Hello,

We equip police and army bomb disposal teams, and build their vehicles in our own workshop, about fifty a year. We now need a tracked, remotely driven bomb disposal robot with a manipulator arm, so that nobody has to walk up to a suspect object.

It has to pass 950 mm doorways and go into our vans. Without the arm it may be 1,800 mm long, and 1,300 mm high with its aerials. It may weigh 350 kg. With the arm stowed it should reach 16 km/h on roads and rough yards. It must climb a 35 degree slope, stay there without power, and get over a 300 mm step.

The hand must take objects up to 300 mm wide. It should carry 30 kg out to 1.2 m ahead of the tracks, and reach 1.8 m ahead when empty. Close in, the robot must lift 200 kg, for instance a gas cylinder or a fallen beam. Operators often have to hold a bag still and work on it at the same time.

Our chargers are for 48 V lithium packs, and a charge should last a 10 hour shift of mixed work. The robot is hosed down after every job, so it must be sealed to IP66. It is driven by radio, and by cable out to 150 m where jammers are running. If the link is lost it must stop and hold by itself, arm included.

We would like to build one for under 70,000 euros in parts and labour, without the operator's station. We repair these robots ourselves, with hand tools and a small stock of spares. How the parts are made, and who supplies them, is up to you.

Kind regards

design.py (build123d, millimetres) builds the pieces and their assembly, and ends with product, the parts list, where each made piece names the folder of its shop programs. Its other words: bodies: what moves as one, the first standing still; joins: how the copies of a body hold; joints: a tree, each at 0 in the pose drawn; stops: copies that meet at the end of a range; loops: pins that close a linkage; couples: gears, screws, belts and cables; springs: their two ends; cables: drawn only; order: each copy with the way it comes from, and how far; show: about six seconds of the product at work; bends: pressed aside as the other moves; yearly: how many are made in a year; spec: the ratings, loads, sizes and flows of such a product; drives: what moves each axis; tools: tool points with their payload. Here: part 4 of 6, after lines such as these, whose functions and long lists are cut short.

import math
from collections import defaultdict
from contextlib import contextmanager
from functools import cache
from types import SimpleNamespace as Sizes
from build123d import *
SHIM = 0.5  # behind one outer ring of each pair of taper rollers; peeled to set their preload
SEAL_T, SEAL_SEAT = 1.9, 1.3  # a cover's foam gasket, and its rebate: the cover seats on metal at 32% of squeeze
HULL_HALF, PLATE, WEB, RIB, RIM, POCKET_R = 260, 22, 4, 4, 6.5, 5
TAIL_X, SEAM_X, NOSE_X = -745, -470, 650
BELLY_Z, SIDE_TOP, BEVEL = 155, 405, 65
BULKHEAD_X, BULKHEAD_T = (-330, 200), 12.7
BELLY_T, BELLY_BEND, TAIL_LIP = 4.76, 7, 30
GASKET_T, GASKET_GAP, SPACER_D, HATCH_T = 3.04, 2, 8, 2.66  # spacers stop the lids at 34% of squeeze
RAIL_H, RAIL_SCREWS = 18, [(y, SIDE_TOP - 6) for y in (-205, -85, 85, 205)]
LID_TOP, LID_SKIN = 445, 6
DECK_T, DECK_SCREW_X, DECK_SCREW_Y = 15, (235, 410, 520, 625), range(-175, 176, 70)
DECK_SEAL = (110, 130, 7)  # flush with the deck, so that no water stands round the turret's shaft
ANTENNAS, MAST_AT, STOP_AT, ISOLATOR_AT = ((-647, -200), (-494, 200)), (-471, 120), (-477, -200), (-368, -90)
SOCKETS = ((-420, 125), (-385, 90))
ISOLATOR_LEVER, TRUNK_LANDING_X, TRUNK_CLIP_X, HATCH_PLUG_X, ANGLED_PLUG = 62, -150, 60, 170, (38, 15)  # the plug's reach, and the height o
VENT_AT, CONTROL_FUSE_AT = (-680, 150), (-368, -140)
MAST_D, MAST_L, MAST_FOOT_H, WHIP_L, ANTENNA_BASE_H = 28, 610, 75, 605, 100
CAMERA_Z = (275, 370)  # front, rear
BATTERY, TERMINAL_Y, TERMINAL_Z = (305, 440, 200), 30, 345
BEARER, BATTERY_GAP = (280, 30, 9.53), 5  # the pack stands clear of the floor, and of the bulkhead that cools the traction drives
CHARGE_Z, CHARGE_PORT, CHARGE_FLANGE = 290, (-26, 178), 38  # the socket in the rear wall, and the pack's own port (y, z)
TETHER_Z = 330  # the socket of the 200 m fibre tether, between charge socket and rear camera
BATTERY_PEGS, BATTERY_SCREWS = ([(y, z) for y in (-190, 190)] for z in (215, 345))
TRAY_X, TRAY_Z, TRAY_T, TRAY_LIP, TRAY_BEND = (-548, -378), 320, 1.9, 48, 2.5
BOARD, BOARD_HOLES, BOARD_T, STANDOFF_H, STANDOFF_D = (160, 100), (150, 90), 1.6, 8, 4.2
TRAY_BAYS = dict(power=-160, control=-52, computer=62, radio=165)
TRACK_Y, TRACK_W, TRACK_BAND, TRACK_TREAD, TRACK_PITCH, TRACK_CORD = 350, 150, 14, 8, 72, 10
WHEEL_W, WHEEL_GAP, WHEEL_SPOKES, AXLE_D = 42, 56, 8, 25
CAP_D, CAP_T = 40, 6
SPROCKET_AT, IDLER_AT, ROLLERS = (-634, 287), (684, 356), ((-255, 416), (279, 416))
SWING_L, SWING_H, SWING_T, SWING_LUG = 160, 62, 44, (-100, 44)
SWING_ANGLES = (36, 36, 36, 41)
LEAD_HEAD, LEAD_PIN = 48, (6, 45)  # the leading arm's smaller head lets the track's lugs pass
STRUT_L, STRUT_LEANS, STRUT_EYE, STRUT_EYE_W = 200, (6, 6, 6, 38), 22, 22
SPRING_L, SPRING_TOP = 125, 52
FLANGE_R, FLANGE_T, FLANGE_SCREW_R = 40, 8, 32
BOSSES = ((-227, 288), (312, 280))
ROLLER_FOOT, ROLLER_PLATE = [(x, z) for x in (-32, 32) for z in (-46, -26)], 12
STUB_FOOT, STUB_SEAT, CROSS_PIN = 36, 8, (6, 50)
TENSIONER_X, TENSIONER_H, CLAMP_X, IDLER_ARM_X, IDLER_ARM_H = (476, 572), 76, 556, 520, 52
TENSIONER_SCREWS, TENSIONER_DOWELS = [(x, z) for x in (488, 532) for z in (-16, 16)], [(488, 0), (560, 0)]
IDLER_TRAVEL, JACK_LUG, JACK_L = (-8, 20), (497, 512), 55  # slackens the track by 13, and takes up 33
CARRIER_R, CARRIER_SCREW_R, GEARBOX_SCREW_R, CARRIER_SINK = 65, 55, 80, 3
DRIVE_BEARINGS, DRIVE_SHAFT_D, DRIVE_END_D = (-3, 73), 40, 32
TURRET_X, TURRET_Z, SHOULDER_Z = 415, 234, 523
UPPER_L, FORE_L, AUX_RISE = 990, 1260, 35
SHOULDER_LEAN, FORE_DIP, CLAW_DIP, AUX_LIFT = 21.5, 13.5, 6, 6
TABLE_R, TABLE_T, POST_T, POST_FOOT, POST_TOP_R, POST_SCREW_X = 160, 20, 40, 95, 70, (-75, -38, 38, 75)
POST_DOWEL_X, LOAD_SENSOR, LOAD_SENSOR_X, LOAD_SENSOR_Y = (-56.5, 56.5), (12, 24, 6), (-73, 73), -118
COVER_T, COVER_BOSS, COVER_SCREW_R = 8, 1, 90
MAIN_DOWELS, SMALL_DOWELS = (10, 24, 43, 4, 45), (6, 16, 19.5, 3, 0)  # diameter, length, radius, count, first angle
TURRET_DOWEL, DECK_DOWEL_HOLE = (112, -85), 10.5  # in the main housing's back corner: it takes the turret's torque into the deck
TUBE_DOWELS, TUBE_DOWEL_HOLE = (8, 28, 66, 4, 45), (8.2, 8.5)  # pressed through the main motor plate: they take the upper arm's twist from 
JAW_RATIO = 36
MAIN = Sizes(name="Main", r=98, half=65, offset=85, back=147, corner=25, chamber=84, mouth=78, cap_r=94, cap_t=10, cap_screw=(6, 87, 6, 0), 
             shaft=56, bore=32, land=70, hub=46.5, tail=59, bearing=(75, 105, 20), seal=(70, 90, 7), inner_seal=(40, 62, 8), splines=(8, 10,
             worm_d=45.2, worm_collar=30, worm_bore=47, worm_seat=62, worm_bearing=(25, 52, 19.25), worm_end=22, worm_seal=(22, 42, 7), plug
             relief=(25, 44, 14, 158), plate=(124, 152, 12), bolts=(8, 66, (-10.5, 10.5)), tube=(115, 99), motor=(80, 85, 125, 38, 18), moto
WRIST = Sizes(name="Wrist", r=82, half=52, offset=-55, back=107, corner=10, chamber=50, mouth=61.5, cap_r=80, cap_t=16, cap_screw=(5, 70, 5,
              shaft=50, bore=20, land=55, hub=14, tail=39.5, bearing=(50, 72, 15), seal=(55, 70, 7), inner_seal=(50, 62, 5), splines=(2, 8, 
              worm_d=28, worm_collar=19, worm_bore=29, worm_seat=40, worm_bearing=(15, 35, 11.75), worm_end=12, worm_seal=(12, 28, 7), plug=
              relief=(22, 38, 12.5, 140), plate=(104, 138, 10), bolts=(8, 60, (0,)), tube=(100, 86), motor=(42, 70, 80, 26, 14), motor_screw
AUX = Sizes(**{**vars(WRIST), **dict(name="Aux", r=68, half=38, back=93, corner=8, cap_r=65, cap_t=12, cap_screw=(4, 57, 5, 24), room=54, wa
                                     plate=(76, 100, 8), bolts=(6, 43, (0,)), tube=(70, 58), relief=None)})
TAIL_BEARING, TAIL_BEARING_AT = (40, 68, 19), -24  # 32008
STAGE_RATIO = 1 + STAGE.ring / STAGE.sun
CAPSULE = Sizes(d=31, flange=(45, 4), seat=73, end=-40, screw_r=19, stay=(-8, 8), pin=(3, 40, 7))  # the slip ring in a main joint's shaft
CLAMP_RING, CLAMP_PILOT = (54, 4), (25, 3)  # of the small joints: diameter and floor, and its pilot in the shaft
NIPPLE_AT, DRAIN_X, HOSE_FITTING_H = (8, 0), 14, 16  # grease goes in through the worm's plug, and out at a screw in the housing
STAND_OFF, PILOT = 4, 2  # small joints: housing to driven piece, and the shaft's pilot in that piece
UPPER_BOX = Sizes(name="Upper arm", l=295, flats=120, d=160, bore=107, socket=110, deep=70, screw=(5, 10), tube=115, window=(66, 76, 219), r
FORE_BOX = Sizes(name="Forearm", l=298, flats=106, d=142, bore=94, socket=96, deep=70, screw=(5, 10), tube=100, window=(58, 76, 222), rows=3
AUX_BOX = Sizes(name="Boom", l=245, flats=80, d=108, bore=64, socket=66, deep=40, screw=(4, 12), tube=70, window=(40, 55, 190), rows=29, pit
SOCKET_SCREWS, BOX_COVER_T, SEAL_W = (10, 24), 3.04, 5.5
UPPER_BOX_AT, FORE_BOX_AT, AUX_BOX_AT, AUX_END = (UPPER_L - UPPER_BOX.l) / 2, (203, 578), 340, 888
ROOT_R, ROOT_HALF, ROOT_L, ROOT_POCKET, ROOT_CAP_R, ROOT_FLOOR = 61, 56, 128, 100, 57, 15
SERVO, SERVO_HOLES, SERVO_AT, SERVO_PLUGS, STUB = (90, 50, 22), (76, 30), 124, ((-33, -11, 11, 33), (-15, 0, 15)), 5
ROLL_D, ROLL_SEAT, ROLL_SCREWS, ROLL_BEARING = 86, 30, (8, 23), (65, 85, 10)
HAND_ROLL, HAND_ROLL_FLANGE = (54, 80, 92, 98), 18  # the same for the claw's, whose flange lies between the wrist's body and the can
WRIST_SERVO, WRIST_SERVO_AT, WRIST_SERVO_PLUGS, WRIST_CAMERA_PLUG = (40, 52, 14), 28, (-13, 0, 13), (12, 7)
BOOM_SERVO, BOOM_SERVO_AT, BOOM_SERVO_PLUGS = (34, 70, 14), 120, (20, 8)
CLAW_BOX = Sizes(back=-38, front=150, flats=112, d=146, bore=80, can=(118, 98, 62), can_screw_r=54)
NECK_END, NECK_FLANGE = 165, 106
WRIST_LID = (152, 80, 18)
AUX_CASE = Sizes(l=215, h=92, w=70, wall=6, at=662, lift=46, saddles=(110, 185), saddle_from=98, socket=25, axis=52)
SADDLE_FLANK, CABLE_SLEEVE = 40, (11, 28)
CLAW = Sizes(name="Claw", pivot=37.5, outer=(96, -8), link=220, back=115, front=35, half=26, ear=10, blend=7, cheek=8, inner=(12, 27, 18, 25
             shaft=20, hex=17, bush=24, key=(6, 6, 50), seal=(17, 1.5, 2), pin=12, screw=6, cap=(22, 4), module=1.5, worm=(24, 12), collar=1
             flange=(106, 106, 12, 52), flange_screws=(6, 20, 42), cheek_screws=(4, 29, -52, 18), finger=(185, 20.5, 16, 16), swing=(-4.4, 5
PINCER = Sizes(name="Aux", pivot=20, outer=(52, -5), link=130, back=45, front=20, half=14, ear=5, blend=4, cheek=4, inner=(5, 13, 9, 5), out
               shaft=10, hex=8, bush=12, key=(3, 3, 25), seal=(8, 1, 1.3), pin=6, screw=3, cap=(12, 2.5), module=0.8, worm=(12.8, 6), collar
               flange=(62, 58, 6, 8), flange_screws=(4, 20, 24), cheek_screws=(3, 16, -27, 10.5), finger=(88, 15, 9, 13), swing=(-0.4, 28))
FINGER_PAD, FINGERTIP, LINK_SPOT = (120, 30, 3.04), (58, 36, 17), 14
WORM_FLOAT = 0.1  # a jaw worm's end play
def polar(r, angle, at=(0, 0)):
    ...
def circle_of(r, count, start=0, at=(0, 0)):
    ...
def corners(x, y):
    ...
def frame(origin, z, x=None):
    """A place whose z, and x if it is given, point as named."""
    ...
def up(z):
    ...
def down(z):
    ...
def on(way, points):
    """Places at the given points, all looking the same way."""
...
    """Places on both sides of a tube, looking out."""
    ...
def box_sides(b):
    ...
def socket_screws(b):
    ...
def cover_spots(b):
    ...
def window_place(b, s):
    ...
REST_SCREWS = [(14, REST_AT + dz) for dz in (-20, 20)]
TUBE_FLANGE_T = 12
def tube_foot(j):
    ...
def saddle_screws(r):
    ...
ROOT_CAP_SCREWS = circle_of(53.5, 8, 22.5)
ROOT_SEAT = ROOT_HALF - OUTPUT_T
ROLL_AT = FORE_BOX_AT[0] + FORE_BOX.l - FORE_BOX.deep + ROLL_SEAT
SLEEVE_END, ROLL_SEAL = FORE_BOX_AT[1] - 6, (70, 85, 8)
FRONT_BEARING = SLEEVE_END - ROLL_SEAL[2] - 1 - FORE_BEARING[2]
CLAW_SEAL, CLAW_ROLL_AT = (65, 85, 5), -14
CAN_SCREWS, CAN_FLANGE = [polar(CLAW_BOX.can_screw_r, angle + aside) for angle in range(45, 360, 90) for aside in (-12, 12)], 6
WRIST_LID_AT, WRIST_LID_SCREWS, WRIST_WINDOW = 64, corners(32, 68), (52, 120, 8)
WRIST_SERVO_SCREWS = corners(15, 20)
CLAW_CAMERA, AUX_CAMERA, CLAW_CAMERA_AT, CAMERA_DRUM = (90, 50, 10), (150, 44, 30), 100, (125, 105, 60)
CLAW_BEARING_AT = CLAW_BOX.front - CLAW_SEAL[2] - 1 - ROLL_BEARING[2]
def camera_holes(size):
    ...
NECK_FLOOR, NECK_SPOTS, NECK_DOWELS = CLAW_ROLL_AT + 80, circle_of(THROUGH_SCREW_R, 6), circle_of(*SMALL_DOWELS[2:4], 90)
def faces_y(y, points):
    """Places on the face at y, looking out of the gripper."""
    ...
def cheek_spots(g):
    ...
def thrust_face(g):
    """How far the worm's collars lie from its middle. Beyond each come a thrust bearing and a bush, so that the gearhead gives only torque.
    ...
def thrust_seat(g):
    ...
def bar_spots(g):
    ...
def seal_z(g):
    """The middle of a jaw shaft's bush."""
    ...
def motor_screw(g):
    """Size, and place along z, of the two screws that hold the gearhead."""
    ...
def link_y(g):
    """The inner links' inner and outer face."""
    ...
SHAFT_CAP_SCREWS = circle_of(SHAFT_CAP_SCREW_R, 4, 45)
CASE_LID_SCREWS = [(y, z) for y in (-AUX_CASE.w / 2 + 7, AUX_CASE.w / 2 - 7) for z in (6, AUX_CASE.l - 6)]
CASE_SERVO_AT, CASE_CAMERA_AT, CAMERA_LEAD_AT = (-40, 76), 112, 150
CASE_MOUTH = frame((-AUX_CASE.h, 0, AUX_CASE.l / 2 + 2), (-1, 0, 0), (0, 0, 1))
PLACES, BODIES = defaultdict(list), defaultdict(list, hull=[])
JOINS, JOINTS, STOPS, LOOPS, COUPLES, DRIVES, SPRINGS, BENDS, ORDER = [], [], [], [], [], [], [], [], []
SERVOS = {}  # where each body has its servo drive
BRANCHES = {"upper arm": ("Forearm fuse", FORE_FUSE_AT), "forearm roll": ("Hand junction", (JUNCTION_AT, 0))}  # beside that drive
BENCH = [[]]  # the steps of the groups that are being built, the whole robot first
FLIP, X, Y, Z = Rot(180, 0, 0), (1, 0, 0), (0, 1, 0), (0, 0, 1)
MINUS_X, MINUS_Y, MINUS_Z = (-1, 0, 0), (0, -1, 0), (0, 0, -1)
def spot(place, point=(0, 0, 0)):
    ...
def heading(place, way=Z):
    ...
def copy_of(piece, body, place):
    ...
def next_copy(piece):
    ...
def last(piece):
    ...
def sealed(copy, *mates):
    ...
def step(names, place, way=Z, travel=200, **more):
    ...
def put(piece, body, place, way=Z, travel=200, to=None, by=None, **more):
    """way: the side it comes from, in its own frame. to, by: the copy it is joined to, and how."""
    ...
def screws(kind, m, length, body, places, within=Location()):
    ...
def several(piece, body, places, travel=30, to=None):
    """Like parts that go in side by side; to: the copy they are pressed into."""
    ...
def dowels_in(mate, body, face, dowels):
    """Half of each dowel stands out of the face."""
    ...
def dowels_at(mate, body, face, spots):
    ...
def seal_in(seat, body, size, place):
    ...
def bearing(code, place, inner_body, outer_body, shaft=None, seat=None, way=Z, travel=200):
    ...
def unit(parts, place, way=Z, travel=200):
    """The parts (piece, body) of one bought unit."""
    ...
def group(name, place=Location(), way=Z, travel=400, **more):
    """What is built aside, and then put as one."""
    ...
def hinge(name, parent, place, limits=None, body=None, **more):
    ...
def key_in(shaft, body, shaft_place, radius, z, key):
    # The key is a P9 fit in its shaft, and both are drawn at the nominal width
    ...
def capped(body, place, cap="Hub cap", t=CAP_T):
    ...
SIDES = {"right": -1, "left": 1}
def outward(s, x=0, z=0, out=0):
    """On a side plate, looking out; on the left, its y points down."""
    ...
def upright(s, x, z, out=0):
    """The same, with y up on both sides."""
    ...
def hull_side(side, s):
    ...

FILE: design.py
def worm_drive(j, name, at, body, gear, housing):
    """The cylindrical worm is screwed in past its wheel, its bearings follow, and the gearmotor goes onto its end."""
    kind, turning, w = "Main" if j is MAIN else "Small", f"{name} worm", j.worm_bearing
    code, tube, bottom = "32205B" if j is MAIN else "30202", at * along(j), at * along(j, -j.r) * FLIP
    screw_copy = put(f"{j.name} worm", turning, tube, travel=260)
    bearing(code, tube * Pos(0, 0, j.worm_seat), turning, body, screw_copy, housing, travel=110)
    bearing(code, tube * FLIP * Pos(0, 0, j.worm_seat), turning, body, screw_copy, housing, travel=60)
    put(f"Shim {w[1]}", body, tube * FLIP * Pos(0, 0, j.worm_seat + w[2]), travel=50)
    sealed(put(f"{j.name} worm plug", body, bottom, travel=40), housing)
    screws("Flat", j.plug[3], 20 if j is MAIN else 12, body, above(0, plug_spots(j)), bottom)
    if name == "turret":  # it lies in the shut nose bay, and is greased from the deck through two hoses
        several("Hose fitting", body, [bottom * Pos(*NIPPLE_AT), at * drain_place(j)], 15)
    else:
        put("Grease nipple", body, bottom * Pos(*NIPPLE_AT), travel=15)
        screws("Button", 6, 12, body, [drain_place(j)], at)
    plate = at * along(j, j.r)
    with group(f"{name} gearmotor", plate, travel=120):
        sealed(put(f"{j.name} motor plate", body, plate), housing)
        if j is MAIN:
            dowels_in(last("Main motor plate"), body, plate * Pos(0, 0, j.plate[2] / 2), TUBE_DOWELS)
        seal_in(last(f"{j.name} motor plate"), body, j.worm_seal, plate)
        if j is AUX:
            put("Cable bush", body, plate * Pos(*way_spot(j)), travel=20)
        motor = unit([(f"{kind} gearhead", body), (f"{kind} gearhead output", turning), (f"{kind} motor", body), (f"{kind} brake", body), (f"{kind} motor encoder", body),
                      *[("Motor plug", body)] * (name == "turret")], at * along(j, motor_face(j)), travel=30)
        screws("Flat", j.motor_screw[0], 25 if j is MAIN else 20 if j is WRIST else 16, body, below(0, circle_of(j.motor_screw[1], 4, 45)), plate)
    hinge(turning, body, tube)
    COUPLES.append({"follows": turning, "drive": f"{name} wheel" if j is MAIN else name, "ratio": j.teeth, "between": [screw_copy, gear], "unit": True})
    # Main: 2.3 N m x 20 x 0.92 x 41 x 0.40 x 3.68 x 0.95. Small: 0.55 N m x 35 x 0.8 x 43 x 0.40. The worms' 0.40 is for a lead of 4.7 degrees and friction of 0.12.
    # The peak is the servo drive's current limit. At the rating (and the peak) the main wheel carries 690 (940) N m, with 10.5 (14.4) kN on its teeth and
    # 560 (660) MPa on its bronze flanks, and the sun 1,420 (1,660) MPa on its case-hardened ones; the small wheel has 590 MPa with the claw's full load
    rated, peak, speed = (2400, 3300, 8) if j is MAIN else (250, 330, 14)
    DRIVES.append({"joint": name, "by": motor[:2], "rated": rated, "peak": peak, "speed": speed, "brake": True})


def close_joint(j, at, body, housing):
    """The cap goes on once the cables are laid."""
    with group(f"{housing} cap", at, MINUS_Z, 50 if j is MAIN else 30):
        cap = put(f"{j.name} joint cap", body, at)
        sealed(cap, housing)
        put(f"{'Main' if j is MAIN else 'Small'} encoder head", body, at, travel=70, to=cap, by="glue")
    screws("Flat", j.cap_screw[0], 25 if j is WRIST else 20, body, below(-j.half - j.cap_t, cap_spots(j)), at)


def main_joint(name, at, out, body, out_body):
    """at, body: the housing's; out, out_body: the shaft's. The gear chamber is shut here, and the dry room stays open."""
    j, turning = MAIN, f"{name} wheel"
    housing = put("Elbow housing" if name == "elbow" else "Main joint housing", body, at)
    put("Shim 68", body, at * Pos(0, 0, TAIL_SEAT), travel=120)
    put("Ring gear", body, at, travel=50)
    with group(f"{name} shaft", at, travel=200):
        seat, carrier = put("Output cover", body, at), next_copy("Planet carrier")
        sealed(seat, housing)
        seal_in(seat, body, j.seal, at * Pos(0, 0, j.half + COVER_T + COVER_BOSS - j.seal[2]))
        bearing("32915", out * Pos(0, 0, j.hub), out_body, body, carrier, seat, MINUS_Z, 30)
        put("Planet carrier", out_body, out, MINUS_Z, 30)
        shaft = put("Main joint shaft", out_body, out)
        sealed(carrier, shaft)
        screws("Flat", 4, 30, out_body, above(output_face(j), CARRIER_SPOTS), out)
        dowels_in(shaft, out_body, out * Pos(0, 0, output_face(j)), MAIN_DOWELS)
        put("Sun washer", out_body, out, MINUS_Z, 110)
        with group(turning, at, MINUS_Z, 110):
            gear = put("Main worm wheel", turning, at)
            put("Sun bush", turning, at * Pos(0, 0, SUN_BUSH_AT), MINUS_Z, 50, to=gear, by="press")
        bearing("32008", out * Pos(0, 0, TAIL_BEARING_AT) * FLIP, out_body, body, shaft, housing, travel=40)
    if name != "turret":
        screws("Flat", 6, 20, body, above(j.half + COVER_T, circle_of(COVER_SCREW_R, 12, 15)), at)
    seal_in(housing, body, j.inner_seal, at * Pos(0, 0, j.inner_seal[2] - j.dry) * FLIP)
    put("Main encoder ring", out_body, out, MINUS_Z, 30, to=shaft, by="glue")
    step([copy_of("Joint slip ring rotor", out_body, out), copy_of("Joint slip ring stator", body, at)], out, travel=130)
    screws("Cap", 3, 10, out_body, above(CAPSULE.seat + CAPSULE.flange[1], CAPSULE_SPOTS), out)
    put("Spring pin 3x40", body, at * Pos(*CAPSULE.stay, CAPSULE.end + CAPSULE.pin[2] - CAPSULE.pin[1]), MINUS_Z, 20, to=last("Joint slip ring stator"), by="press")
    hinge(turning, body, at)
    COUPLES.append({"follows": turning, "drive": name, "ratio": STAGE_RATIO if name == "turret" else -STAGE_RATIO, "between": [gear, carrier], "unit": True})
    worm_drive(j, name, at, body, gear, housing)


def small_joint(j, name, at, out, body, out_body):
    """The same for the wrist and the auxiliary arm, whose wheel is splined on the shaft."""
    housing, wall = put(f"{j.name} joint housing", body, at), next_copy("Small bearing seat")
    seal_in(housing, body, j.seal, at * Pos(0, 0, j.half - j.seal[2]))
    with group(f"{name} shaft", at, MINUS_Z, 200):
        shaft = put(f"{j.name} joint shaft", out_body, out)
        dowels_in(shaft, out_body, out * Pos(0, 0, output_face(j) + PILOT), SMALL_DOWELS)
        bearing("32910", out * Pos(0, 0, j.hub), out_body, body, shaft, housing, MINUS_Z, 110)
        gear = put("Small worm wheel", out_body, out, MINUS_Z, 90)
        bearing("32910", out * FLIP * Pos(0, 0, j.hub), out_body, body, shaft, wall, travel=40)
        clamp = put("Small clamp ring", out_body, out, MINUS_Z, 20)
        sealed(clamp, shaft)
    with group(f"{name} bearing seat", at, MINUS_Z, 60):
        sealed(put("Small bearing seat", body, at), housing)
        put("Shim 72", body, at * Pos(0, 0, -seat_end(j) - SHIM), travel=40)
    screws("Flat", 4, 16, body, below(-j.dry, SEAT_SPOTS), at)
    seal_in(wall, body, j.inner_seal, at * Pos(0, 0, j.inner_seal[2] - j.dry) * FLIP)
    put("Small encoder ring", out_body, out, MINUS_Z, 30, to=clamp, by="glue")
    worm_drive(j, name, at, body, gear, housing)


def servo_on(body, place, t, wall):
    """A servo drive behind a wall of thickness t, whose outer face is the place."""
    SERVOS[body] = place * Pos(0, 0, -t) * FLIP
    sealed(put("Servo drive", body, SERVOS[body], travel=40), wall)
    screws("Flat" if body != "hull" else "Button", 3, 8 if t < 4 else 12, body, above(0, SERVO_SCREWS), place)
    if body in BRANCHES:
        piece, at = BRANCHES[body]
        put(piece, body, SERVOS[body] * Pos(*at), travel=30, to=wall, by="glue")


TURRET = frame((TURRET_X, 0, TURRET_Z), Z, Y)
REAR_WALL = frame((TAIL_X, 0, 0), MINUS_X, MINUS_Y)
BULKHEADS = [frame((x - BULKHEAD_T / 2, 0, 0), MINUS_X, MINUS_Y) for x in BULKHEAD_X]

hull_side("right", -1)
with group("rear bulkhead", way=Y, travel=100):
    put("Rear bulkhead", "hull", BULKHEADS[0])
    sealed(put("Hatch rail", "hull", BULKHEADS[0] * Pos(0, 0, -BULKHEAD_T), MINUS_Z, 20), "Rear bulkhead-1")
    screws("Cap", 5, 20, "hull", above(0, RAIL_SCREWS), BULKHEADS[0])
    for piece, (spots, pattern) in WALL_UNITS.items():
        for y, z in spots:
            put(piece, "hull", BULKHEADS[0] * Pos(-y, z), travel=30)
            screws("Cap", 4, 12, "hull", above(4, pattern), BULKHEADS[0] * Pos(-y, z))
put("Front bulkhead", "hull", BULKHEADS[1], MINUS_X, 100)
with group("turret", way=X, travel=700):
    main_joint("turret", TURRET, Pos(TURRET_X, 0, TURRET_Z), "hull", "turret")
    close_joint(MAIN, TURRET, "hull", "Main joint housing-1")
    screws("Cap", 8, 25, "hull", above(MAIN.plate[2], bolt_spots(MAIN)), TURRET * along(MAIN, MAIN.r))
    dowels_at("Main joint housing-1", "hull", TURRET * Pos(0, 0, MAIN.half), [TURRET_DOWEL])
    sealed(put("Turret deck", "hull", Pos(TURRET_X, 0, DECK_TOP), travel=60), last("Output cover"))
    screws("Flat", 6, 30, "hull", above(DECK_TOP, circle_of(COVER_SCREW_R, 12, 15, (TURRET_X, 0))))
    seal_in("Turret deck-1", "hull", DECK_SEAL, Pos(TURRET_X, 0, DECK_TOP - DECK_SEAL[2]))
    several("Hose fitting", "hull", below(DECK_TOP - DECK_T, [DECK_NIPPLE, DECK_VENT]), 15)
    put("Grease nipple", "hull", Pos(*DECK_NIPPLE, DECK_TOP), travel=15)
    screws("Button", 6, 8, "hull", above(DECK_TOP, [DECK_VENT]))
screws("Cap", 8, 30, "hull", above(0, REAR_DECK_SCREWS), BULKHEADS[1])
with group("rear wall", REAR_WALL, travel=100):
    put("Rear wall", "hull", REAR_WALL)
    sealed(put("Hull camera", "hull", REAR_WALL * Pos(0, CAMERA_Z[1]), travel=30), "Rear wall-1")
    sealed(put("Tether socket", "hull", REAR_WALL * Pos(0, TETHER_Z), travel=30), "Rear wall-1")
    sealed(put("Charge socket", "hull", REAR_WALL * Pos(0, CHARGE_Z), travel=30), "Rear wall-1")
    screws("Cap", 4, 12, "hull", above(4, CHARGE_SCREWS), REAR_WALL * Pos(0, CHARGE_Z))
hull_side("left", 1)
for s in SIDES.values():
    screws("Cap", 6, 30, "hull", [outward(s, x, z, -7) for x, z in (*SIDE_WALL_SCREWS[:6], *DRIVE_WALL_SCREWS[:3])])
    screws("Cap", 8, 30, "hull", [outward(s, x, z, -9) for x, z in SIDE_DECK_SCREWS])


# ---------------------------------------------------------------- running gear

def twin_wheel(name, size, axis, arm, arm_body):
    """Two wheels on a live axle, which turns in the eye of an arm."""
    axle, tyres = put("Wheel axle", name, axis, travel=150), []
    for half in (axis, axis * FLIP):
        bearing("6005", half * Pos(0, 0, SWING_T / 2 - WHEEL_BEARING[2]), name, arm_body, axle, arm, travel=70)
    for half in (axis, axis * FLIP):
        disc = put(f"{size} wheel", name, half, travel=60)
        tyres.append(put(f"{size} tyre", name, half * Pos(0, 0, WHEEL_GAP / 2), travel=60, to=disc, by="glue"))
        capped(name, half * Pos(0, 0, CAP_SEAT))
    hinge(name, arm_body, frame(axis.position, Y))
    return tyres[0]


def bump_angle(k):
    """How far swing arm k rises until its damper is at the end of its stroke."""
    lug, angle = math.hypot(*SWING_LUG), SWING_ANGLES[k] + math.degrees(math.atan2(SWING_LUG[1], SWING_LUG[0]))
    return next(a / 20 for a in range(900) if math.dist(polar(lug, angle - a / 20 - 0.05, PIVOTS[k]), STRUT_HEADS[k]) < STRUT_L - DAMPER_STROKE)


def damper_swing(k):
    """How far damper k leans, either way, while its arm rises."""
    lug, angle = math.hypot(*SWING_LUG), SWING_ANGLES[k] + math.degrees(math.atan2(SWING_LUG[1], SWING_LUG[0]))
    feet = [polar(lug, angle - bump_angle(k) * n / 20, PIVOTS[k]) for n in range(21)]
    leans = [STRUT_LEANS[k] - math.degrees(math.atan2(x - STRUT_HEADS[k][0], STRUT_HEADS[k][1] - z)) for x, z in feet]
    return round(min(leans) - 0.05, 2), round(max(leans) + 0.05, 2)


def suspension(side, s, k):
    arm_body, tube, rod = (f"{side} {what} {k + 1}" for what in ("swing arm", "damper", "damper rod"))
    base, head = outward(s, *PIVOTS[k]), upright(s, *STRUT_HEADS[k])
    axis = outward(s, *PIVOTS[k], REACH) * Rot(0, 0, -s * SWING_ANGLES[k])
    lean, lead = math.radians(STRUT_LEANS[k]), k == 3
    strut = frame((STRUT_HEADS[k][0], s * TRACK_Y, STRUT_HEADS[k][1]), (-math.sin(lean), 0, math.cos(lean)), (math.cos(lean), 0, math.sin(lean)))
    with group(f"{side} pivot {k + 1}", base, travel=60):
        housing = put("Pivot housing", "hull", base)
        sealed(housing, f"Side plate {side}-1")
        put("Pivot bush", "hull", base * Pos(0, 0, PIVOT_THRUST - BUSH_FLANGE - 0.1), travel=40, to=housing, by="press")
        put("Seal 30x40x7", "hull", base * Pos(0, 0, PIVOT_MOUTH) * FLIP, MINUS_Z, 20, to=housing, by="press")
        put("Grease nipple", "hull", base * PIVOT_NIPPLE, travel=30)
        put("Pivot bush", "hull", base * Pos(0, 0, -PLATE) * FLIP, travel=30, to=housing, by="press")
    screws("Cap", 6, 20, "hull", above(FLANGE_T, FLANGE_SCREWS), base)
    if lead:
        put("Guide wheel", f"{side} guide wheel", base, travel=80)
        hinge(f"{side} guide wheel", "hull", base)
    with group(arm_body, base, travel=250):
        arm = put(f"{'Lead' if lead else 'Swing'} arm {side}", arm_body, axis)
        put("Pivot shaft", arm_body, axis * Pos(0, 0, -REACH), MINUS_Z, 50, to=arm, by="press")
        pin, pin_top = (LEAD_PIN, LEAD_PIN[1] / 2) if lead else (CROSS_PIN, SWING_H / 2)
        put("Spring pin {}x{}".format(*pin), arm_body, axis * frame((0, s * pin_top, (SWING_SOCKET - SWING_T) / 2), (0, s, 0)), travel=55, to=arm, by="press")
        put("O-ring 21x2", arm_body, base * Pos(0, 0, sum(O_RING_GROOVE) / 2), in_place="opened")
        with group(tube, strut, travel=60):
            damper = unit([("Damper body", tube), ("Damper knob", tube), ("Damper rod", rod), ("Bump stop", rod)], strut)
            coil = put("Lead spring" if lead else "Strut spring", tube, strut * Pos(0, 0, -SPRING_TOP - SPRING_L), MINUS_Z, 170)
            put("Spring seat", rod, strut, MINUS_Y, 40)
            for owner, z in (("hull", 0), (arm_body, -STRUT_L)):
                put("Eye sleeve", owner, strut * frame((0, 0, z), Y), travel=30)
        screws("Flat", 8, 45, arm_body, above(SWING_T / 2, [(SWING_LUG[0], -s * SWING_LUG[1])]), axis)
        put("Strut bracket", "hull", head, Y, 60)
        screws("Flat", 8, 45, "hull", [up(REACH + SWING_T / 2)], head)
        hinge(arm_body, "hull", frame(axis.position, Y), (0, bump_angle(k)))
        tyre_copy = twin_wheel(f"{side} road wheel {k + 1}", "Large" if lead else "Road", axis * Pos(-SWING_L, 0), arm, arm_body)
    screws("Cap", 6, 20, "hull", above(FLANGE_T, BRACKET_SCREWS), head)
    capped(arm_body, base * Pos(0, 0, -PLATE - BUSH_FLANGE - 0.1) * FLIP)
    hinge(tube, "hull", frame(strut.position, Y), damper_swing(k))
    JOINTS.append({"name": rod, "type": "slide", "on": tube, "moves": rod, "at": spot(strut), "axis": heading(strut), "range": [0, DAMPER_STROKE]})
    STOPS.extend({"joint": rod, "at": end, "between": [damper[2], damper[0]]} for end in (0, DAMPER_STROKE))
    BENDS.append([damper[3], damper[0]])
    LOOPS.append({"between": [rod, arm_body], "at": spot(strut, (0, 0, -STRUT_L)), "axis": list(Y)})
    SPRINGS.append({"copy": coil, "from": [tube, spot(strut, (0, 0, -SPRING_TOP))], "to": [rod, spot(strut, (0, 0, -SPRING_TOP - SPRING_L))]})
    return f"{side} road wheel {k + 1}", tyre_copy


def return_roller(side, s, k):
    name, base = f"{side} roller {k + 1}", upright(s, *ROLLERS[k])
    axis = base * Pos(0, 0, REACH)
    with group(f"{name} bracket", base, travel=30):
        put("Roller bracket", "hull", base)
        put("Roller stub", "hull", base, travel=30)
        screws("Flat", 10, 25, "hull", [down(0)], base)
    screws("Cap", 6, 16, "hull", above(ROLLER_PLATE - 6, ROLLER_FOOT), base)
    with group(name, base, travel=200):
        spool = put("Roller", name, axis)
        put("Roller spacer", "hull", axis, travel=140)
        for half in (axis, axis * FLIP):
            tyre_copy = put("Roller tyre", name, half * Pos(0, 0, WHEEL_GAP / 2), travel=60, to=spool, by="glue")
            bearing("6004", half * Pos(0, 0, ROLLER_SPAN), "hull", name, seat=spool, travel=30)
    capped("hull", axis * Pos(0, 0, ROLLER_SEAT), "Roller cap", CAP_T + 1)
    hinge(name, "hull", frame(axis.position, Y))
    return name, tyre_copy


def tensioner(side, s):
    base = outward(s, 0, IDLER_AT[1])
    dowels_at(f"Side plate {side}-1", "hull", base, TENSIONER_DOWELS)
    with group(f"{side} tensioner", base, travel=60):
        put("Tensioner bracket", "hull", base)
        jack = base * frame((IDLER_ARM_X - JACK_L, 0, REACH), MINUS_X)
        with group(f"{side} jack screw", jack, travel=JACK_L):
            screws("Hex", 10, JACK_L, "hull", [jack])
            put("Nut M10", "hull", base * frame((JACK_LUG[0], 0, REACH), MINUS_X), MINUS_Z, 60)
    screws("Cap", 8, 45, "hull", above(32, TENSIONER_SCREWS), base)


def idler(side, s):
    base, axis = outward(s, 0, IDLER_AT[1]), outward(s, *IDLER_AT, REACH)
    with group(f"{side} idler", axis, travel=200):
        arm = put("Idler arm", "hull", axis)
        tyre_copy = twin_wheel(f"{side} idler", "Large", axis, arm, "hull")
    put("Clamp washer", "hull", base * Pos(CLAMP_X, 0, REACH + SWING_T / 2), travel=20)
    screws("Cap", 12, 70, "hull", [Pos(CLAMP_X, 0, REACH + SWING_T / 2 + 3)], base)
    return f"{side} idler", tyre_copy


def sprocket(side, s):
    name, base = f"{side} sprocket", outward(s, *SPROCKET_AT) * Rot(0, 0, SPROCKET_PHASE)
    axis = base * Pos(0, 0, REACH)
    with group(f"{side} drive shaft", base, travel=200):
        shaft = put("Drive shaft", name, base)
        inner = bearing("32008", base * Pos(0, 0, DRIVE_BEARINGS[0]), name, "hull", shaft, way=MINUS_Z, travel=100)
        outer = bearing("32008", base * Pos(0, 0, DRIVE_BEARINGS[1]), name, "hull", shaft, travel=100)
        put("Shim 68", "hull", base * Pos(0, 0, DRIVE_BEARINGS[1] + DRIVE_BEARING[2]), travel=80)
        carrier = put("Shaft carrier", "hull", base)
        sealed(carrier, f"Drive plate {side}-1")
        JOINS.extend([rings[1], carrier, "press"] for rings in (inner, outer))
        put("Seal 40x62x8", "hull", base * Pos(0, 0, CARRIER_END - DRIVE_SEAL[2]), travel=80, to=carrier, by="press")
        for z in DRIVE_KEYS:
            key_in(shaft, name, base, DRIVE_END_D / 2, z, DRIVE_KEY)
    screws("Cap", 6, 20, "hull", above(9, circle_of(CARRIER_SCREW_R, 6)), base)
    with group(name, axis, travel=200):
        cage = put("Sprocket cage", name, axis)
        for half in (axis, axis * FLIP):
            put("Sprocket rim", name, half, travel=30)
            screws("Cap", 6, 20, name, above(RIM_SEAT, RIM_SCREWS), half)
        put("Sprocket hub", name, axis, travel=70)
        screws("Cap", 6, 25, name, above(WHEEL_FACE - 8, HUB_SCREWS), axis)
    capped(name, axis * Pos(0, 0, CAP_SEAT))
    hinge(name, "hull", frame(axis.position, Y))
    return cage


for side, s in SIDES.items():
    for x, z in BOSSES:
        put("Lifting boss", "hull", outward(s, x, z), travel=30)
        screws("Cap", 6, 25, "hull", above(FLANGE_T + 4, FLANGE_SCREWS), outward(s, x, z))
    tensioner(side, s)
    carried = [*(suspension(side, s, k) for k in range(4)), *(return_roller(side, s, k) for k in range(2))]
    cage = sprocket(side, s)
    # Without the idler the endless track has slack enough to lift its lugs over all wheels; the idler is then laid in its bight, and seated with the jack screw back.
    track = put("Track", "hull", frame((0, s * TRACK_Y, 0), MINUS_Y, X), in_place="wound")
    carried.append(idler(side, s))
    COUPLES.extend({"follows": name, "drive": f"{side} sprocket", "between": [tyre_copy, cage], "belt": track} for name, tyre_copy in carried)

# ---------------------------------------------------------------- belly, battery, electronics and decks

FRONT_CAMERA, BATTERY_X = frame((NOSE_X + BELLY_T, 0, CAMERA_Z[0]), X), BULKHEAD_X[0] + BULKHEAD_T / 2
with group("belly", way=MINUS_Z, travel=200):
    put("Belly pan", "hull", Location())
    sealed(put("Hull camera", "hull", FRONT_CAMERA, travel=30), "Belly pan-1")
    put("Thin nut M12", "hull", FRONT_CAMERA * Pos(0, 0, -BELLY_T) * FLIP, travel=20)
    for s in SIDES.values():
        put("Battery bearer", "hull", Pos(BATTERY_X + BATTERY[0] / 2, s * (BATTERY[1] - BEARER[1]) / 2, BELLY_Z), travel=30, to="Belly pan-1", by="glue")
screws("Button", 6, 16, "hull", BELLY_SCREWS)
# The hull wades: its plates are screwed together on sealant, whose film runs round every screw hole
sealed("Belly pan-1", "Rear wall-1", "Turret deck-1")
sealed("Turret deck-1", "Front bulkhead-1")
for k, side in enumerate(SIDES, 1):
    sealed(f"Side plate {side}-1", f"Drive plate {side}-1", f"Splice bar-{k}", "Belly pan-1", "Turret deck-1", "Front bulkhead-1", "Rear bulkhead-1")
    sealed(f"Drive plate {side}-1", f"Splice bar-{k}", "Belly pan-1", "Rear wall-1")
put("Battery", "hull", Pos(BATTERY_X, 0, BATTERY_Z), path=[[28, 0, 0], [0, 0, 300]])
screws("Button", 8, 25, "hull", above(0, [(-y, z) for y, z in BATTERY_SCREWS]), BULKHEADS[0])

TRAY = frame((TRAY_MID, 0, TRAY_Z), Z, Y)
BAYS = {bay: TRAY * Pos(x, 0) * Rot(0, 0, 90) for bay, x in TRAY_BAYS.items()}
BOARD_SCREWS = corners(BOARD_HOLES[0] / 2, BOARD_HOLES[1] / 2)

with group("tray", travel=150):
    tray = put("Electronics tray", "hull", TRAY)
    for piece, bay in (("Converter", "power"), ("Stop relay", "control")):
        put(piece, "hull", BAYS[bay] * Pos(0, 0, -TRAY_T) * FLIP, travel=30)
        screws("Button", 4, 10, "hull", above(0, UNIT_SCREWS), BAYS[bay])
    for piece, (bay, _) in TRAY_UNITS.items():
        put(piece, "hull", BAYS[bay], travel=60)
        screws("Button", 4, 10, "hull", below(-TRAY_T, UNIT_SCREWS), BAYS[bay])
    for piece, bay in (("Power board", "power"), ("Control board", "control")):
        for x, y in BOARD_SCREWS:
            put("Standoff M3x8", "hull", BAYS[bay] * Pos(x, y, -TRAY_T), MINUS_Z, 12, to=tray, by="press")
        put(piece, "hull", BAYS[bay] * Pos(0, 0, STANDOFF_H - TRAY_T), travel=50)
        screws("Button", 3, 8, "hull", above(STANDOFF_H - TRAY_T + BOARD_T, BOARD_SCREWS), BAYS[bay])
for s in SIDES.values():
    screws("Button", 5, 12, "hull", on((0, -s, 0), [(x, s * (TRAY_HALF - TRAY_T), z) for x, z in TRAY_SCREWS]))

HATCH, LID = Pos(0, 0, SIDE_TOP + GASKET_GAP + HATCH_T), Pos(0, 0, LID_TOP)
put("Deck gasket", "hull", Pos(0, 0, SIDE_TOP), travel=120)
several("Gasket spacer", "hull", above(SIDE_TOP, LID_SCREWS + HATCH_SCREWS), 10)
with group("hatch", travel=150):
    hatch = put("Battery hatch", "hull", HATCH)
    servo_on("hull", HATCH * Pos(*HATCH_SERVO_AT), HATCH_T, hatch)
    for x, y in HATCH_PLUGS:
        put("Cable clip", "hull", HATCH * Pos(TRUNK_CLIP_X, y), travel=20, to=hatch, by="glue")
        sealed(put("Hatch socket", "hull", HATCH * Pos(x, y), travel=20), hatch)
        sealed(put("Thin nut M12", "hull", HATCH * Pos(x, y, -HATCH_T) * FLIP, travel=20), hatch)
screws("Button", 5, 12, "hull", above(0, HATCH_SCREWS), HATCH)
with group("rear deck", travel=150):
    deck = put("Rear deck", "hull", LID)
    for x, y in ANTENNAS:
        sealed(put("Antenna base", "hull", LID * Pos(x, y), travel=20), deck)
        screws("Cap", 4, 10, "hull", above(5, FOOT_SCREWS), LID * Pos(x, y))
        sealed(put("Antenna", "hull", LID * Pos(x, y, ANTENNA_BASE_H), travel=30), last("Antenna base"))
    MAST = LID * Pos(*MAST_AT)
    sealed(put("Mast foot", "hull", MAST, travel=20), deck)
    screws("Cap", 4, 10, "hull", above(5, FOOT_SCREWS), MAST)
    pole = put("Mast tube", "hull", MAST * Pos(0, 0, MAST_FOOT_H - 30), travel=50)
    sealed(pole, "Mast foot-1")
    screws("Cap", 6, 8, "hull", on(MINUS_Y, [(0, -MAST_D / 2 - 8, MAST_FOOT_H - 15)]), MAST)
    put("Mast camera", "hull", MAST * Pos(0, 0, MAST_FOOT_H - 30 + MAST_L), travel=40, to=pole, by="glue")
    for x, y in SOCKETS:
        sealed(put("Deck socket", "hull", LID * Pos(x, y), travel=30), deck)
    sealed(put("Vent", "hull", LID * Pos(*VENT_AT), travel=20), deck)
    for piece, at in (("Stop", STOP_AT), ("Isolator", ISOLATOR_AT)):
        sealed(put(f"{piece} switch", "hull", LID * Pos(*at), travel=30), deck)
        put(f"{piece} contacts", "hull", LID * Pos(*at), MINUS_Z, 20)
    put("Control fuse", "hull", LID * Pos(*CONTROL_FUSE_AT, -LID_SKIN) * FLIP, travel=40, to=deck, by="glue")
screws("Button", 5, 50, "hull", above(0, LID_SCREWS), LID)

# ---------------------------------------------------------------- arm

TABLE = Pos(TURRET_X, 0, TABLE_Z)
POST = frame((TURRET_X, 0, SHOULDER_Z), Y, MINUS_X)
SHOULDER = POST * Rot(0, 0, -SHOULDER_LEAN)
ELBOW = SHOULDER * Pos(0, UPPER_L) * FLIP
FORE_Y = -output_face(MAIN) - ROOT_SEAT
FORE = Pos(ELBOW.position) * Pos(0, FORE_Y) * Rot(0, 90 + FORE_DIP, 0)  # z along the forearm, x down
ELBOW_OUT = FORE * frame((0, -FORE_Y, 0), MINUS_Y, X)
WRIST_JOINT = FORE * Pos(-WRIST.offset, 0, FORE_L) * Rot(-90, 0, 0)
WRIST_OUT = WRIST_JOINT * Rot(0, 0, CLAW_DIP - FORE_DIP)
HAND = WRIST_OUT * Pos(0, 0, output_face(WRIST) + CLAW_BOX.flats / 2) * Rot(90, 0, 0)  # z along the claw, x down
AUX_OUT = WRIST_JOINT * Pos(*AUX_SHAFT_AT, -WRIST.half - WRIST.cap_t - output_face(AUX))
AUX_JOINT = AUX_OUT * Rot(0, 0, AUX_LIFT)
BOOM = AUX_JOINT * along(AUX)  # z along the auxiliary arm, x down
CASE = BOOM * Pos(-AUX_CASE.lift, 0, AUX_CASE.at)
CLAW_AT = HAND * Pos(0, 0, NECK_END + CLAW.back)
PINCER_AT = CASE * Pos(-AUX_CASE.axis, 0, AUX_CASE.l + PINCER.back) * Rot(0, 0, 90)
UPPER_BOX_PLACE = SHOULDER * along(MAIN, UPPER_BOX_AT)
FORE_BOXES = [FORE * Pos(0, 0, z) for z in FORE_BOX_AT]
ROLL_PARTS = ("reducer", "output", "motor", "brake", "encoder")


def tube_on(j, piece, at, body):
    foot = at * along(j, tube_foot(j))
    sealed(put(piece, body, foot, travel=sum(j.motor[1:]) + 20), last(f"{j.name} motor plate"))
    screws("Cap", j.bolts[0], 40 if j is MAIN else 35 if j is WRIST else 30, body, above(TUBE_FLANGE_T, bolt_spots(j)), foot)


def socket(b, at, body, far_end, tube):
    """The spigot carries the bending, the screws carry the torque, and retaining compound fills the play."""
    screws("Flat", *b.screw, body, radial(b.flats / 2, socket_screws(b)[2:] if far_end else SOCKET_SCREWS, 0, box_sides(b)), at)
    if tube == "Roll sleeve":
        sealed(last(tube), last(f"{b.name} box"))
    else:
        JOINS.append([last(tube), last(f"{b.name} box"), "glue"])


def cover(b, piece, at, body, s):
    put(f"{b.name} gasket", body, at * window_place(b, s) * Pos(0, 0, -SEAL_SEAT), travel=20)
    face = at * frame((0, s * (b.flats / 2 + BOX_COVER_T), 0), (0, s, 0), (-s, 0, 0))
    if "drive" in piece or "rest" in piece or b is AUX_BOX:
        with group(f"{piece} {len(PLACES[piece]) + 1}", face, travel=60):
            put(piece, body, face)
            if "drive" in piece:
                servo_on(body, face * Pos(0, b.l / 2 if b is not FORE_BOX else SERVO_AT) * Rot(0, 0, 90), BOX_COVER_T, last(piece))
            elif b is AUX_BOX:
                SERVOS["boom"] = face * Pos(0, BOOM_SERVO_AT, -BOX_COVER_T) * FLIP
                sealed(put("Boom servo drive", body, SERVOS["boom"], travel=30), last(piece))
                screws("Flat", 3, 8, body, above(0, BOOM_SERVO_SCREWS), face * Pos(0, BOOM_SERVO_AT))
            else:
                sealed(put("Boom rest", body, face, travel=20), last(piece))
                screws("Flat", 4, 12, body, below(-BOX_COVER_T, REST_SCREWS), face)
    else:
        put(piece, body, face, travel=20)
    screws("Flat", 4, 10, body, above(0, cover_spots(b)), face)


def roll_drive(name, kind, at, body, rated, peak):
    parts = unit([(f"{kind} {piece}", name if piece == "output" else body) for piece in ROLL_PARTS], at, MINUS_Z, 170)
    DRIVES.append({"joint": name, "by": parts[:2], "rated": rated, "peak": peak, "speed": 30, "brake": True})


def gripper(g, at, body, limits, rating):
    n, low = g.name, g.name.lower()
    jaws, worm_body, (m, z) = (f"{low} jaws", f"{low} second jaw"), f"{low} worm", motor_screw(g)
    halves, gears = (at, at * Rot(0, 0, 180)), []
    pivots = [half * frame((g.pivot, 0, 0), Y, Z) for half in halves]
    with group(f"{low} gripper", at, travel=g.motor[1]):
        case = put(f"{n} gripper body", body, at)
        motor = unit([(f"{n} jaw gearhead", body), (f"{n} jaw gearhead output", worm_body), (f"{n} jaw motor", body), (f"{n} jaw brake", body)], at * Pos(0, 0, -g.motor[2]) * FLIP, travel=100)
        screws("Flat", m, 12 if g is CLAW else 8, body, radial(g.half, [z]), at)
        washers = [(f"{n} thrust shaft washer", worm_body), (f"{n} thrust housing washer", body)]
        put(f"{n} worm bush", body, at * Pos(0, 0, -thrust_seat(g) - g.worm_bush[1]), travel=80, to=case, by="press")
        unit(washers, at * FLIP * Pos(0, 0, thrust_face(g)), MINUS_Z, 80)
        for jaw, pivot in zip(jaws, pivots):
            with group(f"{jaw} shaft", pivot, travel=110):
                shaft = put(f"{n} jaw shaft", jaw, pivot)
                key_in(shaft, jaw, pivot, g.shaft / 2, 0, g.key)
                gears.append(put(f"{n} jaw wheel", jaw, pivot, travel=90))
                for s in (-1, 1):
                    put(f"O-ring {g.seal[0]}x{g.seal[1]}", jaw, pivot * Pos(0, 0, s * seal_z(g)), in_place="opened")
        for k, half in enumerate(halves):
            with group(f"{low} cheek {k + 1}", half, Y, 40):
                cheek = put(f"{n} gripper cheek", body, half * Pos(0, g.half))
                sealed(cheek, case)
                for place in faces_y(g.half, [(-g.pivot, 0), (g.pivot, 0)]):
                    put(f"{n} jaw bush", body, half * place, travel=20, to=cheek, by="press")
            screws("Flat", m, 16 if g is CLAW else 10, body, faces_y(g.half + g.cheek, cheek_spots(g)), half)
        screw_copy = put(f"{n} jaw worm", worm_body, at, travel=110)  # it is pushed in between the wheels, which turn as on a rack
        unit(washers, at * Pos(0, 0, thrust_face(g)), travel=25)
        with group(f"{low} thrust bar", at, travel=15):
            bar = put(f"{n} thrust bar", body, at * Pos(0, 0, g.front))
            sealed(bar, case)
            put(f"{n} worm bush", body, at * Pos(0, 0, thrust_seat(g) + WORM_FLOAT), MINUS_Z, 15, to=bar, by="press")
        screws("Flat", g.screw, 20 if g is CLAW else 10, body, above(g.front, bar_spots(g)), at)
    screws("Cap", g.flange_screws[0], 25 if g is CLAW else 12, body, above(g.flange[2] - g.back, corners(*g.flange_screws[1:])), at)
    sealed(case, last("Claw neck" if g is CLAW else "Aux case"))
    y0, y1 = link_y(g)
    grip = g.ear + 0.3

    def cap(place, z, owner, piece=f"{n} pin cap"):
        put(piece, owner, place * Pos(0, 0, z), travel=10)
        screws("Flat", g.screw, 16 if g is CLAW else 8, owner, [up(z + g.cap[1])], place)

    for k, (jaw, half, pivot) in enumerate(zip(jaws, halves, pivots)):
        tip, stay = f"{low} finger {k + 1}", f"{low} outer link {k + 1}"
        outer, root = half * frame((g.outer[0], 0, g.outer[1]), Y, Z), half * Pos(g.pivot, 0, g.link)
        toward = 1 if k else -1  # the caps lie on the same side of both jaws
        for s in (-1, 1):
            put(f"{n} inner link", jaw, pivot * Pos(0, 0, s * (y0 + y1) / 2), (0, 0, s), 30)
            hub = pivot * (FLIP if s < 0 else Location())
            cap(hub, y1, jaw, f"{n} shaft cap")
            if g is CLAW:
                screws("Flat", 3, 10, jaw, above(y1 + g.cap[1], SHAFT_CAP_SCREWS), hub)
        blade = put(f"{n} finger", tip, root, travel=60)
        if g is CLAW:
            put("Finger pad", tip, root * frame((FINGER_PAD[2] - g.finger[1], 0, g.finger[0] - FINGER_PAD[0] / 2 - 2), MINUS_X, Z), travel=10, to=blade, by="glue")
        else:
            put("Aux fingertip", tip, root, travel=70, to=blade, by="glue")
        for s in (-1, 1):
            put(f"{n} outer link", stay, outer * Pos(0, 0, s * (grip + g.outside[0] / 2)), Y, 60)
        for place, piece, owner, end in ((pivot * Pos(g.link, 0), "inner", jaw, y1), (outer, "outer", stay, grip + g.outside[0]), (outer * Pos(g.link, 0), "outer", stay, grip + g.outside[0])):
            pin = place * (FLIP if toward < 0 else Location())
            put(f"{n} {piece} pin", owner, pin, MINUS_Z, 2 * end + 5)
            cap(pin, end + 0.1, owner)
        hinge(jaw, body, pivot, limits)
        hinge(tip, jaw, pivot * Pos(g.link, 0), (-limits[1], -limits[0]))
        hinge(stay, body, outer, limits)
        LOOPS.append({"between": [stay, tip], "at": spot(outer, (g.link, 0, 0)), "axis": heading(outer)})
    hinge(worm_body, body, at)
    COUPLES.append({"follows": worm_body, "drive": jaws[0], "ratio": JAW_RATIO, "between": [screw_copy, gears[0]], "unit": True})
    COUPLES.append({"follows": jaws[1], "drive": worm_body, "ratio": 1 / JAW_RATIO, "between": [gears[1], screw_copy], "unit": True})
    # The rating is for both jaws together. Closing is limited to it and opening has the peak, five times what the self-locking worm needs to back out (0.25 to 0.29 of closing).
    # A spring brake keeps the grip without power; to let go by hand, the thrust bar's two screws are slackened by three turns, and the worm follows the bar
    DRIVES.append({"joint": jaws[0], "by": motor[:2], "rated": rating, "peak": 1.5 * rating, "speed": 9, "brake": True})


hinge("turret", "hull", TABLE, (-160, 160))
hinge("shoulder", "turret", POST, (SHOULDER_LEAN - 80, SHOULDER_LEAN + 120), "upper arm")
hinge("elbow", "upper arm", frame(ELBOW.position, Y), (-180 - SHOULDER_LEAN - FORE_DIP, 80 - SHOULDER_LEAN - FORE_DIP), "forearm")
hinge("forearm roll", "forearm", FORE, (-180, 180))
hinge("wrist pitch", "forearm roll", WRIST_JOINT, (FORE_DIP - CLAW_DIP - 110, FORE_DIP - CLAW_DIP + 110), "wrist")
hinge("claw roll", "wrist", HAND, (-180, 180))
hinge("aux pitch", "forearm roll", AUX_OUT, (0.5 - AUX_LIFT, 180 - AUX_LIFT), "aux arm")

with group("turntable", travel=60):
    sealed(put("Turntable", "turret", TABLE), last("Main joint shaft"))
    dowels_at("Turntable-1", "turret", TABLE * Pos(0, POST_Y + POST_T / 2, TABLE_T), [(x, 0) for x in POST_DOWEL_X])
    sealed(put("Shoulder post", "turret", POST * Pos(0, 0, POST_Y), Y, 50), "Turntable-1", next_copy("Main joint shaft"))
    screws("Cap", 10, 30, "turret", below(10.5, [(x, POST_Y + POST_T / 2) for x in POST_SCREW_X]), TABLE)
    for x in LOAD_SENSOR_X:
        put("Load sensor", "turret", POST * Pos(x, LOAD_SENSOR_Y, POST_Y + POST_T - SENSOR_POCKET[2]), travel=30, to="Shoulder post-1", by="glue")
screws("Cap", 10, 20, "turret", above(TABLE_T - 10.5, OUTPUT_SPOTS), TABLE)
sealed(put("Table cover", "turret", TABLE * Pos(0, 0, TABLE_T), travel=20), "Turntable-1", "Shoulder post-1")
screws("Flat", 4, 10, "turret", above(TABLE_T + BOX_COVER_T, TABLE_COVER_SCREWS), TABLE)

with group("upper arm", way=MINUS_Y, travel=30):
    main_joint("shoulder", SHOULDER, POST, "upper arm", "turret")
    tube_on(MAIN, "Upper arm tube", SHOULDER, "upper arm")
    put("Upper arm box", "upper arm", UPPER_BOX_PLACE, travel=100)
    socket(UPPER_BOX, UPPER_BOX_PLACE, "upper arm", False, "Upper arm tube")
    with group("elbow", UPPER_BOX_PLACE, travel=100):
        main_joint("elbow", ELBOW, ELBOW_OUT, "upper arm", "forearm")
        tube_on(MAIN, "Upper arm tube", ELBOW, "upper arm")
    socket(UPPER_BOX, UPPER_BOX_PLACE, "upper arm", True, "Upper arm tube")
    cover(UPPER_BOX, "Upper arm cover", UPPER_BOX_PLACE, "upper arm", 1)
    cover(UPPER_BOX, "Upper arm drive cover", UPPER_BOX_PLACE, "upper arm", -1)
screws("Cap", 10, 30, "turret", above(POST_Y + POST_T - 22, OUTPUT_SPOTS), POST)
sealed(put("Post cover", "turret", POST * Pos(0, 0, POST_Y + POST_T), travel=20), "Shoulder post-1", "Turntable-1")
screws("Flat", 4, 10, "turret", above(POST_Y + POST_T + BOX_COVER_T, POST_COVER_SCREWS), POST)
close_joint(MAIN, SHOULDER, "upper arm", "Main joint housing-2")

with group("forearm", way=MINUS_Y, travel=40):
    sealed(put("Forearm root", "forearm", FORE), last("Main joint shaft"))
    put("Forearm tube", "forearm", FORE, travel=90, to="Forearm root-1", by="glue")
    screws("Flat", 5, 10, "forearm", radial(FORE_BOX.flats / 2, [ROOT_L - z for z in SOCKET_SCREWS], 90), FORE)
    put("Forearm box", "forearm", FORE_BOXES[0], travel=90)
    socket(FORE_BOX, FORE_BOXES[0], "forearm", False, "Forearm tube")
    with group("forearm roll", FORE, travel=200):
        sleeve, spindle = put("Roll sleeve", "forearm", FORE), next_copy("Roll spindle")
        put("Shim 85", "forearm", FORE * Pos(0, 0, FRONT_BEARING - SHIM), travel=40)
        bearing("32912", FORE * Pos(0, 0, FRONT_BEARING), "forearm roll", "forearm", spindle, sleeve, travel=40)
        put("Seal 70x85x8", "forearm", FORE * Pos(0, 0, SLEEVE_END - ROLL_SEAL[2]), travel=20, to=sleeve, by="press")
        put("Roll spindle", "forearm roll", FORE, travel=120)
        bearing("32912", FORE * Pos(0, 0, ROLL_AT), "forearm roll", "forearm", spindle, sleeve, MINUS_Z, 60)
        dowels_in(spindle, "forearm roll", FORE * Pos(0, 0, ROLL_AT) * FLIP, SMALL_DOWELS)
        # 0.75 N m x 581 x 0.65. At the peak its last stage (module 1, 28 : 22 : 72, five planets 24 wide) has 220 MPa at the teeth's roots and 1,040 on their flanks
        roll_drive("forearm roll", "Forearm", FORE * Pos(0, 0, ROLL_AT), "forearm", 280, 400)
        screws("Cap", 6, 20, "forearm roll", above(ROLL_AT + 8, THROUGH_SPOTS), FORE)
    socket(FORE_BOX, FORE_BOXES[0], "forearm", True, "Roll sleeve")
    screws("Flat", 6, 20, "forearm", radial(FORE_BOX.flats / 2, [ROLL_AT - z for z in ROLL_SCREWS]), FORE)
    put("Forearm box", "forearm roll", FORE_BOXES[1], travel=90)
    socket(FORE_BOX, FORE_BOXES[1], "forearm roll", False, "Roll spindle")
    with group("wrist joint", FORE, travel=90):
        small_joint(WRIST, "wrist pitch", WRIST_JOINT, WRIST_OUT, "forearm roll", "wrist")
        tube_on(WRIST, "Wrist tube", WRIST_JOINT, "forearm roll")
    socket(FORE_BOX, FORE_BOXES[1], "forearm roll", True, "Wrist tube")
    for s, piece in ((-1, "Forearm rest cover"), (1, "Forearm drive cover")):
        cover(FORE_BOX, "Forearm cover", FORE_BOXES[0], "forearm", s)
        cover(FORE_BOX, piece, FORE_BOXES[1], "forearm roll", s)
screws("Cap", 10, 25, "forearm", above(-FORE_Y - ROOT_SEAT + ROOT_FLOOR, OUTPUT_SPOTS), ELBOW_OUT)
ROOT_FACE = FORE * frame((0, -ROOT_HALF, 0), MINUS_Y)
sealed(put("Root cap", "forearm", ROOT_FACE, travel=20), "Forearm root-1")
screws("Flat", 3, 10, "forearm", above(0, ROOT_CAP_SCREWS), ROOT_FACE)
close_joint(MAIN, ELBOW, "upper arm", "Elbow housing-1")
EYE = ELBOW * LIFTING_EYE_SEAT
sealed(put("Lifting eye", "upper arm", EYE, travel=25), "Elbow housing-1")

with group("claw", HAND, Y, 30):
    wrist_body, neck = put("Wrist body", "wrist", HAND), next_copy("Claw neck")
    sealed(wrist_body, last("Wrist joint shaft"))
    stator = unit([("Slip ring stator", "wrist"), ("Slip ring rotor", "claw roll")], HAND, MINUS_Z, 120)
    JOINS.extend([[stator[0], wrist_body, "glue"], [stator[1], neck, "glue"]])
    bearing("6813", HAND * Pos(0, 0, CLAW_BEARING_AT), "claw roll", "wrist", neck, wrist_body, travel=30)
    put("Seal 65x85x5", "wrist", HAND * Pos(0, 0, CLAW_BOX.front - CLAW_SEAL[2]), travel=20, to=wrist_body, by="press")
    CLAW_ROLL = HAND * Pos(0, 0, CLAW_ROLL_AT) * Rot(0, 0, 90)
    with group("claw neck", HAND, travel=200):
        put("Claw neck", "claw roll", HAND)
        dowels_in(neck, "claw roll", CLAW_ROLL * FLIP, SMALL_DOWELS)  # 3.9 kN each at the peak
    # 0.9 N m x 160 x 0.65 gives 94; the rating and the peak are the strain wave gear's own
    roll_drive("claw roll", "Roll", CLAW_ROLL, "wrist", 87, 229)
    screws("Cap", 6, 90, "claw roll", above(NECK_FLOOR, NECK_SPOTS), HAND)
    CAN = HAND * Pos(0, 0, CLAW_BOX.back - HAND_ROLL_FLANGE)
    sealed("Roll reducer-1", wrist_body, put("Roll can", "wrist", CAN, MINUS_Z, 100))
    screws("Cap", 5, 35, "wrist", below(-CAN_FLANGE, CAN_SCREWS), CAN)
    UNDERSIDE = HAND * frame((CLAW_BOX.flats / 2, 0, WRIST_LID_AT), X)
    put("Wrist gasket", "wrist", UNDERSIDE * Pos(0, 0, -SEAL_SEAT), travel=20)
    with group("wrist lid", UNDERSIDE, travel=30):
        put("Wrist lid", "wrist", UNDERSIDE)
        sealed(put("Wrist servo drive", "wrist", UNDERSIDE * Pos(0, WRIST_SERVO_AT, WRIST_LID[2] - 3) * FLIP, travel=30), "Wrist lid-1")
        screws("Flat", 3, 8, "wrist", above(WRIST_LID[2], WRIST_SERVO_SCREWS), UNDERSIDE * Pos(0, WRIST_SERVO_AT))
    screws("Flat", 4, 25, "wrist", above(WRIST_LID[2], WRIST_LID_SCREWS), UNDERSIDE)
    CLAW_EYE = HAND * frame((-CLAW_BOX.flats / 2, 0, CLAW_CAMERA_AT), MINUS_X, Z)
    sealed(put("Claw camera", "wrist", CLAW_EYE, travel=20), wrist_body)
    screws("Cap", 4, 16, "wrist", above(10, camera_holes(CLAW_CAMERA)), CLAW_EYE)
    gripper(CLAW, CLAW_AT, "claw roll", CLAW.swing, 200)
screws("Cap", 6, 100, "wrist", below(-seat_end(WRIST) - CLAMP_RING[1], THROUGH_SPOTS), WRIST_OUT)
close_joint(WRIST, WRIST_JOINT, "forearm roll", "Wrist joint housing-1")

with group("auxiliary arm", AUX_JOINT, MINUS_Z, 60):
    small_joint(AUX, "aux pitch", AUX_JOINT, AUX_OUT, "aux arm", "forearm roll")
    sealed(last("Aux joint shaft"), last("Wrist joint cap"))
    tube_on(AUX, "Boom tube", AUX_JOINT, "aux arm")
    BOOM_BOX = BOOM * Pos(0, 0, AUX_BOX_AT)
    put("Boom box", "aux arm", BOOM_BOX, travel=60)
    socket(AUX_BOX, BOOM_BOX, "aux arm", False, "Boom tube")
    put("Boom barrel", "aux arm", BOOM, travel=60)
    socket(AUX_BOX, BOOM_BOX, "aux arm", True, "Boom barrel")
    put("Barrel plug", "aux arm", BOOM_BOX * Pos(0, 0, AUX_BOX.l), travel=320, to="Boom barrel-1", by="glue")
    cover(AUX_BOX, "Boom cover", BOOM_BOX, "aux arm", -1)
    BOOM_GLAND = BOOM_BOX * frame((-AUX_BOX.flats / 2, 0, AUX_BOX.l - 52), MINUS_X, Z)
    sealed(put("Gland M12", "aux arm", BOOM_GLAND, travel=20), "Boom box-1")
    put("Saddle", "aux arm", BOOM, MINUS_X, 30)
    screws("Cap", 4, 10, "aux arm", saddle_screws(SADDLE_FLANK), BOOM)
    sealed(put("Aux case", "aux arm", CASE, MINUS_X, 30), "Saddle-1")
    screws("Button", 6, 25, "aux arm", on(MINUS_X, [(-AUX_CASE.wall, 0, z) for z in AUX_CASE.saddles]), CASE)
    case_servo = CASE * frame((CASE_SERVO_AT[0], -AUX_CASE.w / 2, CASE_SERVO_AT[1]), MINUS_Y, Z)
    SERVOS["aux arm"] = case_servo * Pos(0, 0, -AUX_CASE.wall) * FLIP
    sealed(put("Servo drive", "aux arm", SERVOS["aux arm"], MINUS_Y, 100), "Aux case-1")
    screws("Flat", 3, 12, "aux arm", above(0, SERVO_SCREWS), case_servo)
    gripper(PINCER, PINCER_AT, "aux arm", PINCER.swing, 25)
    CASE_TOP = CASE * frame((-AUX_CASE.h, 0, 0), MINUS_X, Z)
    put("Aux gasket", "aux arm", CASE * CASE_MOUTH * Pos(0, 0, -SEAL_SEAT), travel=20)
    put("Aux lid", "aux arm", CASE_TOP, travel=20)
    screws("Flat", 4, 12, "aux arm", above(4.76, [(z, y) for y, z in CASE_LID_SCREWS]), CASE_TOP)
    sealed(put("Aux camera", "aux arm", CASE_TOP * Pos(CASE_CAMERA_AT, 0, 4.76), travel=20), "Aux lid-1")
    screws("Cap", 4, 16, "aux arm", above(10, camera_holes(AUX_CAMERA)), CASE_TOP * Pos(CASE_CAMERA_AT, 0, 4.76))
    CASE_SOCKET = CASE_TOP * Pos(AUX_CASE.socket, 0, 4.76)
    sealed(put("Case socket", "aux arm", CASE_SOCKET, travel=50), "Aux lid-1")
    LOOP = Vector(0, 0, 62), Vector(48, 0, AUX_CASE.lift + AUX_CASE.h + 4.76 + ANGLED_PLUG[1] - AUX_BOX.flats / 2)  # the cable's bow over the gland
    put("Cable sleeve", "aux arm", BOOM_GLAND * frame((LOOP[0] + LOOP[1]) / 2, LOOP[1] - LOOP[0], Y), travel=30)
screws("Cap", 6, 85, "forearm roll", below(-seat_end(AUX) - CLAMP_RING[1], THROUGH_SPOTS), AUX_OUT)
close_joint(AUX, AUX_JOINT, "aux arm", "Aux joint housing-1")
ORDER.extend(BENCH.pop())


# ================================================================ cables
# A run is a list of corners (body, point), straight between them. Inside runs
# Runs are threaded with the joints' caps off, and their crimped contacts then snap into keyed plugs; a motor is plugged before its tube goes on.
# Turret, shoulder and elbow turn on slip rings, so no cable twists there: the runs on either side are the rings' own leads, laid on the bench and left long.
# Each is sleeved, tied down along its way and left slack in the small joints' shafts; sleeves, plugs and ties aren't drawn

CABLES = []
POWER_D, DATA_D, THIN_D, LEAD_D, BATTERY_D, CORE_D, HYBRID_D = 7, 5, 4.5, 2.5, 9, 6.4, 6
HEAVY_D = 8  # 2 x 4 mm2, or a main motor's three phases with its brake and encoder cores
RED, ORANGE, BLUE = "#b02020 plastic", "#d87818 plastic", "#2848b0 plastic"


def via(body, place, *points):
    return [(body, spot(place, p)) for p in points]


def in_hull(*points):
    return via("hull", Location(), *points)
